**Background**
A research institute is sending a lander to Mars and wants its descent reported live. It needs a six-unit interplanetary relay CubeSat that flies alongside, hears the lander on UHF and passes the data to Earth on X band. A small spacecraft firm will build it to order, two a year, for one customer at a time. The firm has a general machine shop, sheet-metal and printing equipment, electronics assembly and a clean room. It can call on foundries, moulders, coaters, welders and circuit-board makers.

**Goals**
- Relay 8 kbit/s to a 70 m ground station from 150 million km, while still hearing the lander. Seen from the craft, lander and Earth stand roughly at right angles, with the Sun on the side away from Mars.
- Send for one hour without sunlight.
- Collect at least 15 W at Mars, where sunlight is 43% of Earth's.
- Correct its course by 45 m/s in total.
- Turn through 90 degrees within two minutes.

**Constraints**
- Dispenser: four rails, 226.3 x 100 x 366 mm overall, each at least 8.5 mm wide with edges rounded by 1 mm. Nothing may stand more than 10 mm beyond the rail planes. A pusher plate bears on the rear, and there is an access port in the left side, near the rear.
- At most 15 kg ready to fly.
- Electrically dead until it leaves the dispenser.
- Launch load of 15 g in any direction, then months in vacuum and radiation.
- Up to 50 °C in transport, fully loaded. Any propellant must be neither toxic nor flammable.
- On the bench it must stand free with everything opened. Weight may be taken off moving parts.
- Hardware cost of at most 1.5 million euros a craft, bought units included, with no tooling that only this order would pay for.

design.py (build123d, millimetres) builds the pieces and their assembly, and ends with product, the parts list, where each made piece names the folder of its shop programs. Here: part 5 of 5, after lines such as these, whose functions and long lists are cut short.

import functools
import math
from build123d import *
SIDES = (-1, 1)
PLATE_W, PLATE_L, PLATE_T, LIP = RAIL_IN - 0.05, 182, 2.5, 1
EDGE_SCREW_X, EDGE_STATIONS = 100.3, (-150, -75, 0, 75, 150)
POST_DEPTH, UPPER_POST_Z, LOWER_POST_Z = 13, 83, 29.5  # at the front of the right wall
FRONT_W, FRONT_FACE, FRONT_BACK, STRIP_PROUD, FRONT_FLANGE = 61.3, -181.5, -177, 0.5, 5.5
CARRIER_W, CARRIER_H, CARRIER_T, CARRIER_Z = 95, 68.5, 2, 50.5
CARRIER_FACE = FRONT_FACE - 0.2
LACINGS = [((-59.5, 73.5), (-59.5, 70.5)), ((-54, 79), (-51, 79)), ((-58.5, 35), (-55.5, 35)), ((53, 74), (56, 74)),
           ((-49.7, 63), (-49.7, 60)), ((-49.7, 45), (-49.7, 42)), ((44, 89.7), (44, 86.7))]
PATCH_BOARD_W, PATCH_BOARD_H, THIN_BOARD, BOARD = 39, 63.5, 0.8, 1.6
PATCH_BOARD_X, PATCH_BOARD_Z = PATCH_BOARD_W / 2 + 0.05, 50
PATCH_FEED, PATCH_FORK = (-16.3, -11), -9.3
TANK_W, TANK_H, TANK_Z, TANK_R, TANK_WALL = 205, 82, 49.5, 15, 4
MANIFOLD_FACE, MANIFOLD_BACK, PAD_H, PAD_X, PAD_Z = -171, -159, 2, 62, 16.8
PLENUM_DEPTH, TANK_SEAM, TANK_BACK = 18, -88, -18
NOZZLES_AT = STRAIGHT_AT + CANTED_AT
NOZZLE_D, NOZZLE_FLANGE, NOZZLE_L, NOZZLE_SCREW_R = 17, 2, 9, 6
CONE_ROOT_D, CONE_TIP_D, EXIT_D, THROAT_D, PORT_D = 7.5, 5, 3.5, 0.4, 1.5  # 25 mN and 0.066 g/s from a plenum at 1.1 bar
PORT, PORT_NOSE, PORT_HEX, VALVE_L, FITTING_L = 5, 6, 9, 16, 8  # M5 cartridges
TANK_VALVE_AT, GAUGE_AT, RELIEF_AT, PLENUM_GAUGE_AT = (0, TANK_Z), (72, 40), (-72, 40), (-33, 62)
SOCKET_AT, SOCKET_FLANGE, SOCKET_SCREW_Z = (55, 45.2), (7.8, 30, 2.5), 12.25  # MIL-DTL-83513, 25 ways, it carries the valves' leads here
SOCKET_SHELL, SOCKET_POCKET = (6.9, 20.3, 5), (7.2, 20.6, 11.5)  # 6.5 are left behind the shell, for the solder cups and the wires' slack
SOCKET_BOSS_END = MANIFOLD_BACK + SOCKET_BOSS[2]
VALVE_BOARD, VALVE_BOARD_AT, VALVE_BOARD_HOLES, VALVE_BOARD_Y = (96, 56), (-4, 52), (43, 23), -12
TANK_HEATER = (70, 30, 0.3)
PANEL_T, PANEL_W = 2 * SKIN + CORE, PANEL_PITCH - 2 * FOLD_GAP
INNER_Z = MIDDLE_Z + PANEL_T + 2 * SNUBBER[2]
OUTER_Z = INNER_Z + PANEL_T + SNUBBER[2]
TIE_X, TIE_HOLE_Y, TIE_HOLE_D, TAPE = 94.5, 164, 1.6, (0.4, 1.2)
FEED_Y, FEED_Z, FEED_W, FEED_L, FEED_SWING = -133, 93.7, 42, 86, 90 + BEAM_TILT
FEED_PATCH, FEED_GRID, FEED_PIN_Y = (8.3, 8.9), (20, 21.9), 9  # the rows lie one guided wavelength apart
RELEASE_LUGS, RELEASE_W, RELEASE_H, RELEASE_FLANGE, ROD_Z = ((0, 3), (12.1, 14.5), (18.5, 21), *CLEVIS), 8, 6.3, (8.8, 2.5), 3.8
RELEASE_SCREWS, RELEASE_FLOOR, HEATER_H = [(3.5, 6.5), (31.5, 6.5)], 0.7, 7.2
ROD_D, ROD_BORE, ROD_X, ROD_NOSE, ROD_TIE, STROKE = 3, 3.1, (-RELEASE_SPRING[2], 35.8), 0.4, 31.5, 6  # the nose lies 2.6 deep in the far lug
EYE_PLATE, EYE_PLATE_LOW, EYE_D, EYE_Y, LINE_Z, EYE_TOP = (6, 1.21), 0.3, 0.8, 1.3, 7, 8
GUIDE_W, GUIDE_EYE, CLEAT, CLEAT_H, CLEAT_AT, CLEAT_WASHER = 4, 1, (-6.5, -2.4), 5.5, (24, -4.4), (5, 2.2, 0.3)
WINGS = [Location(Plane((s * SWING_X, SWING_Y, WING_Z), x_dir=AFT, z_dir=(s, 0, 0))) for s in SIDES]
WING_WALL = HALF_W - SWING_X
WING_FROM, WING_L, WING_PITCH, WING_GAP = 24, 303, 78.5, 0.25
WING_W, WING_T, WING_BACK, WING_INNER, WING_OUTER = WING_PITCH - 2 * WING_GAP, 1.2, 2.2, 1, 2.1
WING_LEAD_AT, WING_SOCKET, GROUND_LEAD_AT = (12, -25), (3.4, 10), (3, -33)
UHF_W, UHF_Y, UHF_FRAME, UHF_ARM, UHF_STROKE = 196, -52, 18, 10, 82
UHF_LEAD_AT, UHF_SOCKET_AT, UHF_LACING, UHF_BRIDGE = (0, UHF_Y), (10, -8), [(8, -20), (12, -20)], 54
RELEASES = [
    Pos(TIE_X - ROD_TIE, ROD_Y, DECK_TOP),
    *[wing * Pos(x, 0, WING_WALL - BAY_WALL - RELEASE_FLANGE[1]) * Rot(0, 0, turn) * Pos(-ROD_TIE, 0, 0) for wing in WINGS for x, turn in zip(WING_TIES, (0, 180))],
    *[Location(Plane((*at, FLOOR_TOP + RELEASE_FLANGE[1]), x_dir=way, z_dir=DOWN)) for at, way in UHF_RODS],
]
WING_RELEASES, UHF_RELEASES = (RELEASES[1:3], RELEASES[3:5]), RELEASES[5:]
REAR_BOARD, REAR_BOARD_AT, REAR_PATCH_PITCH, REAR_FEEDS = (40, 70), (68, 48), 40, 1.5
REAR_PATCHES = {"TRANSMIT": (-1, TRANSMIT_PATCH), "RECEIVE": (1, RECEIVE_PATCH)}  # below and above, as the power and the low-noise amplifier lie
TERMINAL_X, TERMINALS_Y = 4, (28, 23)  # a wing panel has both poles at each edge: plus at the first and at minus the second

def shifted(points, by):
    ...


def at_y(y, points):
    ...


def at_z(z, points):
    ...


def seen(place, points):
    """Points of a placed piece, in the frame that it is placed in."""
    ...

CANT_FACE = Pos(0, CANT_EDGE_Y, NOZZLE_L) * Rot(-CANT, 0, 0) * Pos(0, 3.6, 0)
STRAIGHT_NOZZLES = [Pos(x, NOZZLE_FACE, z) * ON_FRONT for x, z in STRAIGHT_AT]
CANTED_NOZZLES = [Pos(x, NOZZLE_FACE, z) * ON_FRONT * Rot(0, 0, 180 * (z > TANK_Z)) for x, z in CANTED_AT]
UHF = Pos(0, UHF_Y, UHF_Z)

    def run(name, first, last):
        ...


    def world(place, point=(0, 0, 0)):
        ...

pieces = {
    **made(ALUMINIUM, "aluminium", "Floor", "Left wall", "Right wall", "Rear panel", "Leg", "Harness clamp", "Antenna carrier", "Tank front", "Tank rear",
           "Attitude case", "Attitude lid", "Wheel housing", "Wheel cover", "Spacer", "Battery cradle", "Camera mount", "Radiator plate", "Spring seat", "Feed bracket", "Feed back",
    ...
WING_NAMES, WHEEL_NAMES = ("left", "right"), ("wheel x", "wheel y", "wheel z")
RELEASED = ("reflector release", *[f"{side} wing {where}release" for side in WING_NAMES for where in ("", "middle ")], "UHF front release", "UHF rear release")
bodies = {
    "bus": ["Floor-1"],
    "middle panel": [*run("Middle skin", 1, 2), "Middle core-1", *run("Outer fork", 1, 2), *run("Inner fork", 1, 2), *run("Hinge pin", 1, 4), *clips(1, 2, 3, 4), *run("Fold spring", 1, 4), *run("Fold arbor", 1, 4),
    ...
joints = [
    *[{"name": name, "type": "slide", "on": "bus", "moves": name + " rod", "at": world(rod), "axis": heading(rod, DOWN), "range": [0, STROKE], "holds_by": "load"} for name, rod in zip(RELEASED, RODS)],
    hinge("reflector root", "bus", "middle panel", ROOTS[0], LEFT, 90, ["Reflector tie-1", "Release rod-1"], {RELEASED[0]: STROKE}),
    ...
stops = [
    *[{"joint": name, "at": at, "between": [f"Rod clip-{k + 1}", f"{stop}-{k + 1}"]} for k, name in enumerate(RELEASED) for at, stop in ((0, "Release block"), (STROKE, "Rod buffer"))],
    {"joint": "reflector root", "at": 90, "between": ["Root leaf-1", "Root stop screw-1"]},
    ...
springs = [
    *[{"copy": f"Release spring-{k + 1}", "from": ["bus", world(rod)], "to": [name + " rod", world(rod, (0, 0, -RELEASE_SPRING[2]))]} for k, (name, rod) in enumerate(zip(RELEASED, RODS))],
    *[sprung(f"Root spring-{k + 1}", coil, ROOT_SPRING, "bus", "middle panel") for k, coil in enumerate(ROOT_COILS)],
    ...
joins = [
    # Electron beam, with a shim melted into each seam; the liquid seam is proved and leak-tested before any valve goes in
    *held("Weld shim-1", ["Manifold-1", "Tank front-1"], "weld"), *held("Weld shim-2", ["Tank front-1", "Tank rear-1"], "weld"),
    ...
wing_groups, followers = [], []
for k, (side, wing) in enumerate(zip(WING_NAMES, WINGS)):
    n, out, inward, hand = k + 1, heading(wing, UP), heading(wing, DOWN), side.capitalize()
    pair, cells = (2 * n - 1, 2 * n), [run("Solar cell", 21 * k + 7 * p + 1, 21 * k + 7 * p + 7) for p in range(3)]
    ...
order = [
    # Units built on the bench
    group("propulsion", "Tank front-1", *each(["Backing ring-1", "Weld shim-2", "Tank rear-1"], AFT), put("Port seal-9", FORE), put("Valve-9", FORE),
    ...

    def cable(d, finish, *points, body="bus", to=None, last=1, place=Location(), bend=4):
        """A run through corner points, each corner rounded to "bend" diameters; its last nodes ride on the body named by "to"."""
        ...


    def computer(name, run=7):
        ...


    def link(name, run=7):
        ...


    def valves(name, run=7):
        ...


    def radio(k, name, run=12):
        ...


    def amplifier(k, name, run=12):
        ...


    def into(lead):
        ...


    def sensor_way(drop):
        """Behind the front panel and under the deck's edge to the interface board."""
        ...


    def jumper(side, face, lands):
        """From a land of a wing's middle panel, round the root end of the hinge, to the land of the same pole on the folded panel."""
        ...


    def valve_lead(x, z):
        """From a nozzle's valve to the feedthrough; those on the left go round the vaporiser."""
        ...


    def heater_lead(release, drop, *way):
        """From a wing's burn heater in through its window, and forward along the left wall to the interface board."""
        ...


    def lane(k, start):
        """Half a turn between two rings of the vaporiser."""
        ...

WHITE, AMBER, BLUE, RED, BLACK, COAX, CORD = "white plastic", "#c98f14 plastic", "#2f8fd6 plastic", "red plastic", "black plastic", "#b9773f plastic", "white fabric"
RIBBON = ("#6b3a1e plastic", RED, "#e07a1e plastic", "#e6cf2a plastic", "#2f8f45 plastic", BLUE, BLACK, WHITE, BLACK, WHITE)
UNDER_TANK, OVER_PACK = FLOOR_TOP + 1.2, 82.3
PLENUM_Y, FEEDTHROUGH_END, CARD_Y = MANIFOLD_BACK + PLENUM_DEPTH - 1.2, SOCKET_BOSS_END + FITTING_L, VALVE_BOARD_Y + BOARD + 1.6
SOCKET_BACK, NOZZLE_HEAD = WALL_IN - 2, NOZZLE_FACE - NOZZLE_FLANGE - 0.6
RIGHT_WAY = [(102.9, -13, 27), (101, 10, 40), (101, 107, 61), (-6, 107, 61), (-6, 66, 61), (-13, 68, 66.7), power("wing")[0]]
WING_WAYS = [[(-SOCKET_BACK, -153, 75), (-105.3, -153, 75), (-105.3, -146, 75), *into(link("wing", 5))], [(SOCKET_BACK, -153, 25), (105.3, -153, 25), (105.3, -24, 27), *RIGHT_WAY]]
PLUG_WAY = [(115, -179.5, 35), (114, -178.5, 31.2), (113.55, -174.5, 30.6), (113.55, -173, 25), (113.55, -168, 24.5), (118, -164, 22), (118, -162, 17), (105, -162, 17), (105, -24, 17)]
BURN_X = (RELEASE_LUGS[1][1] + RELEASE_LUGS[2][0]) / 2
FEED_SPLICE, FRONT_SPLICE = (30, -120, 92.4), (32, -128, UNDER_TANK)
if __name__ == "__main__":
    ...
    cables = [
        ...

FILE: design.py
        cable(1.1, COAX, FEED_SPLICE, (30, -131, 92.3), (14, -131, 92.3), (7, FEED_Y + FEED_PIN_Y, 92.3), (0.6, FEED_Y + FEED_PIN_Y, 92.3), to="feed"),
        cable(2.2, COAX, FRONT_SPLICE, (32, -15, UNDER_TANK), (40, -7.2, 13), (98.5, -7, 14), (98.5, 90, 14), (98.5, 112, 31.7), *into(amplifier(0, "front", 10.5)), bend=3.2),
        *[cable(1.1, COAX, *[(x + PATCH_FEED[0], y, PATCH_BOARD_Z + PATCH_FEED[1]) for y in (CARRIER_FACE, -174)], (lead, -174, 22), (lead, -174, UNDER_TANK), *way) for x, lead, way in (
            (-PATCH_BOARD_X, FRONT_SPLICE[0], [FRONT_SPLICE]),
            (PATCH_BOARD_X, 34.2, [(34.2, -14.5, UNDER_TANK), (34.2, -6, 16), (100.5, -6, 16.5), (100.5, 90, 16.5), (100.5, 112, 47.7), *into(amplifier(1, "front", 10.5))]))],
        *[cable(1.1, COAX, *[(REAR_BOARD_AT[0], y, REAR_BOARD_AT[1] + s * REAR_FEEDS) for y in (PLATE_L - 2.5, 165.5)], (97.5, 165.5, 41.7 + 8 * s), (97.5, 109, 39.7 + 8 * s), *into(amplifier(k, "rear", 13.5)))
          for k, (s, _) in enumerate(REAR_PATCHES.values())],
        # The UHF loop's line lies on the board in a bight of 120 mm, which pays out as the loop leaves; it is laced to the board ahead of its plug
        cable(1.1, COAX, *radio(4, "coax", 16), (103, 111.5, 76.5), (103, 80, 19), (103, -6.5, 19), (12, -6.5, 19), (12, -13, UNDER_TANK), (12, -30, UNDER_TANK), (12, UHF_Y, 7.8), (-0.7, UHF_Y, 7.8), (-0.7, UHF_Y, -3),
              (-0.7, UHF_Y - 62, -3), (UHF_SOCKET_AT[0], UHF_Y - 62, -3.5), *seen(UHF, [(UHF_SOCKET_AT[0], UHF_LACING[0][1], BOARD + 0.6), (*UHF_SOCKET_AT, BOARD + 1)]), to="UHF loop", last=9),
        cable(0.6, CORD, *at_z(BOARD + 1.45, UHF_LACING), place=UHF, body="UHF loop"),
        # Propulsion
        *[cable(0.6, WHITE, *valve_lead(x, z)) for x, z in NOZZLES_AT],
        cable(0.6, WHITE, *at_y(PLENUM_Y, [(4.25, TANK_Z), *lane(0, 0), *lane(1, 180), (40, TANK_Z), SOCKET_AT]), (SOCKET_AT[0], FEEDTHROUGH_END, SOCKET_AT[1])),
        # Behind the socket, the feedthrough's wires bow out to the ten solder cups in the middle of its two rows
        *[cable(0.6, WHITE, *[(SOCKET_AT[0] + s * x, y, SOCKET_AT[1] + k * z) for x, y, z in ((0.35, SOCKET_BOSS_END - PORT_NOSE, 0.4), (0.35, -161, 0.4), (1.6, -163, 1.5), (0.55, -165, 1.27), (0.55, MANIFOLD_FACE + SOCKET_SHELL[2], 1.27))], bend=3)
          for s in SIDES for k in range(-2, 3)],
        *[cable(0.6, colour, (51.75, -179.8, z), (50.4, -178.8, z), (50.1, -175.5, z), (46, -174.2, (z + 3 * SOCKET_AT[1]) / 4), (43, -174, SOCKET_AT[1]))
          for colour, z in zip(RIBBON, [SOCKET_AT[1] + 1.7 * (k - 4.5) for k in range(len(RIBBON))])],
        cable(1.6, WHITE, (46, -174, SOCKET_AT[1]), (41, -174, SOCKET_AT[1]), (36.5, -174.6, 30), (36.5, -174.6, UNDER_TANK), (36.5, -125, UNDER_TANK), (36.5, -100, UNDER_TANK), (18, -60, UNDER_TANK),
              (18, CARD_Y, UNDER_TANK), valves("valves")[0]),
        cable(0.8, WHITE, (GAUGE_AT[0] - 4.25, CARD_Y, GAUGE_AT[1]), (60, CARD_Y, GAUGE_AT[1]), *into(valves("gauge", 7))),
        cable(1.1, WHITE, (PLENUM_GAUGE_AT[0] + 4.25, -176.5, PLENUM_GAUGE_AT[1]), (30, -174.5, 64), (53, -174.5, 66), (60, -174.5, 70), (66, -174, 64.2), (90, -174, 63.8), (103.6, -176, 62.8), (103.6, -14, 62.8),
              (96, CARD_Y - 2, 56), (60, CARD_Y, 45), *[(x, y, z + 2) for x, y, z in into(valves("gauge", 7))]),
        *[cable(0.8, WHITE, *[(x, y, z + 0.42 * s) for x, y, z in ((77, -172.1, 63), (90, -174, 62), (103.6, -176, 61), (103.6, -14, 61), (96, CARD_Y, 60), *into(valves("heater", 5)))]) for s in SIDES],
        cable(2.4, AMBER, (76, -174, 63.6), (85, -174, 63)),  # tape round both leads
        cable(0.8, WHITE, (VALVE_BOARD_AT[0] - TANK_HEATER[0] / 2 + 2, TANK_BACK + 0.7, 52), (-58, TANK_BACK + 0.7, 52), *into(valves("tank", 7))),
        *[cable(0.4, "stainless steel", *at_y(NOZZLE_HEAD, shifted([(-6, 1.6), (-4, 4.9), (4, 4.9), (6, 1.6)], at))) for at in NOZZLES_AT],  # lock wire
        # Sun sensors and releases
        cable(1, WHITE, (-77, -174, 62), (-86, -176, 66), (-100, -178, 68), *into(link("sun", 8))),
        cable(1.3, AMBER, (-62, -171.6, 95.2), (-54, -169, 95.2), (-40, -170, 95.3), (-27, -167, 94.8), (-3, -167, 94.8), (12, -169.5, 95.5), (31, -169.5, 95), (40.5, -178.2, 96.5), (40.5, -175, 83), *sensor_way(0)),
        cable(2.2, AMBER, (-102, -125, 95.2), (-102, 165, 95.2)),  # taped along the deck's left edge
        cable(0.6, WHITE, (54, -182.6, 84), (62.6, -182.6, 82), (62.6, -176, 78), (60, -174, 72), (50, -174, 81.5), *sensor_way(1.2)),
        cable(1.5, BLUE, (79.5, -174.5, 101.6), (75.5, -173, 104.5), (58, -172.5, 108)),
        cable(1, BLACK, (58, -172.5, 108), (47, -173, 107.6), (40.6, -177, 99.5), (41, -177.5, 92)),
        cable(1, WHITE, (58, -172.5, 108), (47, -174, 106.5), (41.5, -178, 99), (42, -177.5, 92), (44, -174, 84), (45, -172.2, 66), (40, -172.2, 20), (-52, -174, 20), (-63.4, -174, 18), (-64, -176, UNDER_TANK), (-96, -177, 8),
              (-101, -180, 15), (-102.5, -179, 27), *into(link("releases", 8))),
        cable(1.2, AMBER, (18.3, -151.5, 1.8), (12, -153.5, 1.8), (6, -180.5, 1.8), (-93, -180.5, 1.8), (-100.5, -183.8, 1.8), (-102, -182, 14), (-106.8, -180, 28), link("releases")[0][:2] + (28,)),
        cable(1.5, BLUE, (-10, -180.5, 1.8), (-10.5, -180.5, -3)),  # a spare lead's capped end
        cable(1.2, AMBER, (24.7, -151.5, 1.8), (32, -153.5, 1.8), (36, -180.5, 1.8), (EDGE_SCREW_X, -180.5, 1.8), (EDGE_SCREW_X, EDGE_STATIONS[0], 2.4)),  # bonds the release to the chassis
        cable(1, WHITE, (3.2, -25, 6.6), (7, -20.5, UNDER_TANK), (7, 16.5, UNDER_TANK), (7, 16.5, 36), (-6, -5, 60), (-98, -5, 68), (-102.9, -13, 68), (-105.5, -24, 68), (-105.5, -85, 68),
              *[(x, y, z + 2) for x, y, z in into(link("aft releases", 4))]),
        *[heater_lead(release, k - 1, *way) for k, (release, way) in enumerate(zip(sum(WING_RELEASES, []), (
            [(-102.5, 120, 60)], [(-102.5, 38, 58)], [(102.5, 116, 64), (102.5, 20, 72), (96, -8, 78), (-90, -8, 78), (-99, 4, 74), (-99, 32, 68)], [(102.5, 20, 71), (96, -8, 77), (-90, -8, 77), (-99, 4, 73), (-99, 32, 67)])))],
        # The burn lines, 0.4 mm Vectran, doubled: from the eye plate to the heater, where they part, and on through the guide to the cleat
        *[line for name, release in zip(RELEASED, RELEASES) for s in SIDES for line in (
            cable(0.4, CORD, (ROD_X[0] - EYE_PLATE[1], s * EYE_Y, LINE_Z), (ROD_X[0], s * EYE_Y, LINE_Z), (BURN_X, s * 0.3, HEATER_H + 0.2), place=release, body=name + " rod"),
            cable(0.4, CORD, (BURN_X, s * 0.3, HEATER_H + 0.2), (RELEASE_LUGS[2][0], s * 0.2, LINE_Z), (RELEASE_LUGS[2][1] + 0.6, s * 0.2, LINE_Z), (CLEAT_AT[0] + s * 1.2, CLEAT_AT[1] + 2.2, CLEAT_H + 0.2), place=release))],
        # Wings: both leads from the board to the wall socket and from its plug to the middle panel, that panel's taped run and edge wire, and two jumpers across each fold
        *[lead for side, wing, inside, bow in zip(WING_NAMES, WINGS, WING_WAYS, (12.5, 7.5)) for lead in (
            *[cable(0.9, WHITE, *[(x, y, z + 1.5 * k) for x, y, z in inside]) for k in (-0.5, 0.5)],
            *[cable(0.9, WHITE, (WING_LEAD_AT[0] + k, WING_LEAD_AT[1], WING_WALL + 6.5), (WING_LEAD_AT[0] + k, WING_LEAD_AT[1], 6), (6 + 2 * k, -14, bow - k), (10 + 2 * k, 0, bow - k), (19, 2 * k, 6.5),
                    (WING_FROM + 1.5, 12 * k, 4.6), (WING_FROM + TERMINAL_X, 2 * k * TERMINALS_Y[0], 3.9), place=wing, to=f"{side} middle panel", last=3) for k in (-0.5, 0.5)],
            cable(1.5, AMBER, (WING_FROM + 0.5, -36, 4.2), (WING_FROM + 0.5, 36, 4.2), place=wing, body=f"{side} middle panel"),
            cable(0.8, WHITE, *at_z(4.15, shifted([(7, -31.3), (WING_L - 4, -31.3), (WING_L - 4, 31.3), (7, 31.3)], (WING_FROM, 0))), place=wing, body=f"{side} middle panel"),
            *[cable(0.5, WHITE, *jumper(s, WING_BACK - 2 * offset, lands), place=wing, body=f"{side} middle panel", to=f"{side} {fold} panel", last=5)
              for s, fold, offset in ((1, "inner", WING_INNER), (-1, "outer", WING_OUTER)) for lands in (TERMINALS_Y, TERMINALS_Y[::-1])],
        )],
        # The wing plug's leads, under the clamp and through the wall: one to the right wing's charger, one to the computer
        cable(0.8, WHITE, *[(x, y, z - 0.45) for x, y, z in PLUG_WAY[:-1]], (105, -24, 16.5), *[(x, y, z - 1.8) for x, y, z in RIGHT_WAY[:-2]], (-11, 68, 66.7), (-11, *RIGHT_WAY[-1][1:])),
        cable(0.8, WHITE, *[(x, y + 0.5 * (k > 0), z + 0.45) for k, (x, y, z) in enumerate(PLUG_WAY)], (102.9, -13, 30), (100, -7, 45), (96, -7, 83), (-43, -7, 83), (-43, 62, 83), *into(computer("ground", 7))),
        cable(3.4, "#8d8d88 plastic", (110.6, -180.9, 15.4), (110.6, -180.9, 23.6)),  # a sleeve in the slot of the right post
        # Lacing cord: on the right post, through the front panel, the knot of the reflector's tie and a tie on its inner panel
        cable(0.8, CORD, (111, -181.8, UPPER_POST_Z), (109, -181.8, LOWER_POST_Z)),
        *[cable(1.2, CORD, *at_y(FRONT_FACE - 0.6 - STRIP_PROUD * (pair[0][1] > CARRIER_Z + CARRIER_H / 2), pair)) for pair in LACINGS],
        cable(1.6, CORD, (TIE_X - 1.5, -168.8, OUTER_Z + PANEL_T), (TIE_X + 2, -169, OUTER_Z), body="outer panel"),
        cable(1, CORD, (-91, -168, INNER_Z), (-90, -168, INNER_Z + PANEL_T + 0.5), body="inner panel"),
    ]

    WHEEL_SPIN = 1440
    product = {
        "name": "MarCO interplanetary relay CubeSat",
        "yearly": 2,
        "pieces": pieces,
        "bodies": bodies,
        "joins": joins,
        "joints": joints,
        "stops": stops,
        "followers": followers,
        "springs": springs,
        "drives": [{"joint": name, "by": [f"Wheel stator-{k + 1}", f"Wheel rotor-{k + 1}"], "rated": 0.004, "peak": 0.006, "speed": 6500 * 6, "brake": False} for k, name in enumerate(WHEEL_NAMES)],
        "cables": cables,
        "order": order,
        "show": [
            {"move": {name: STROKE for name in RELEASED}, "seconds": 0.4},
            {"move": {"left swing": 90, "right swing": 90, "reflector root": 90}, "seconds": 1.4},
            {"move": {"left turn": 90, "right turn": 90, "feed": FEED_SWING, "UHF loop": UHF_STROKE}, "seconds": 1},
            {"move": {"left outer fold": 180, "right outer fold": 180, "reflector left fold": 180}, "seconds": 1.1},
            {"move": {"left inner fold": 180, "right inner fold": 180, "reflector right fold": 180}, "seconds": 1.1},
            {"move": {name: WHEEL_SPIN for name in WHEEL_NAMES}, "seconds": 1.5, "steady": True},
        ],
        "spec": {
            "size": [244, 366, None], "grams": 13700 + 270, "volts": 12,  # filled, with the two legs
            "hot": {"Plenum heater-1": 35, "Tank heater-1": 30, "Battery heater-1": 25,  # by their thermostats
                    **dict.fromkeys(run("Burn heater", 1, len(RELEASES)), 100)},  # the former after its one pulse of 40 J; the wire itself reaches 400 C
            # The tank valve keeps the plenum at 1.1 bar; the passages are rated for the whole tank pressure at 60 C
            "flows": [{"of": "R236fa vapour", "bar": 7.6, "in": world(nozzle, (0, 0, -5.5)), "out": world(nozzle * mouth, (0, 0, -0.5)), "bore": THROAT_D}
                      for nozzle, mouth in ((STRAIGHT_NOZZLES[0], Pos(0, 0, NOZZLE_L)), (CANTED_NOZZLES[0], CANT_FACE))],
        },
    }
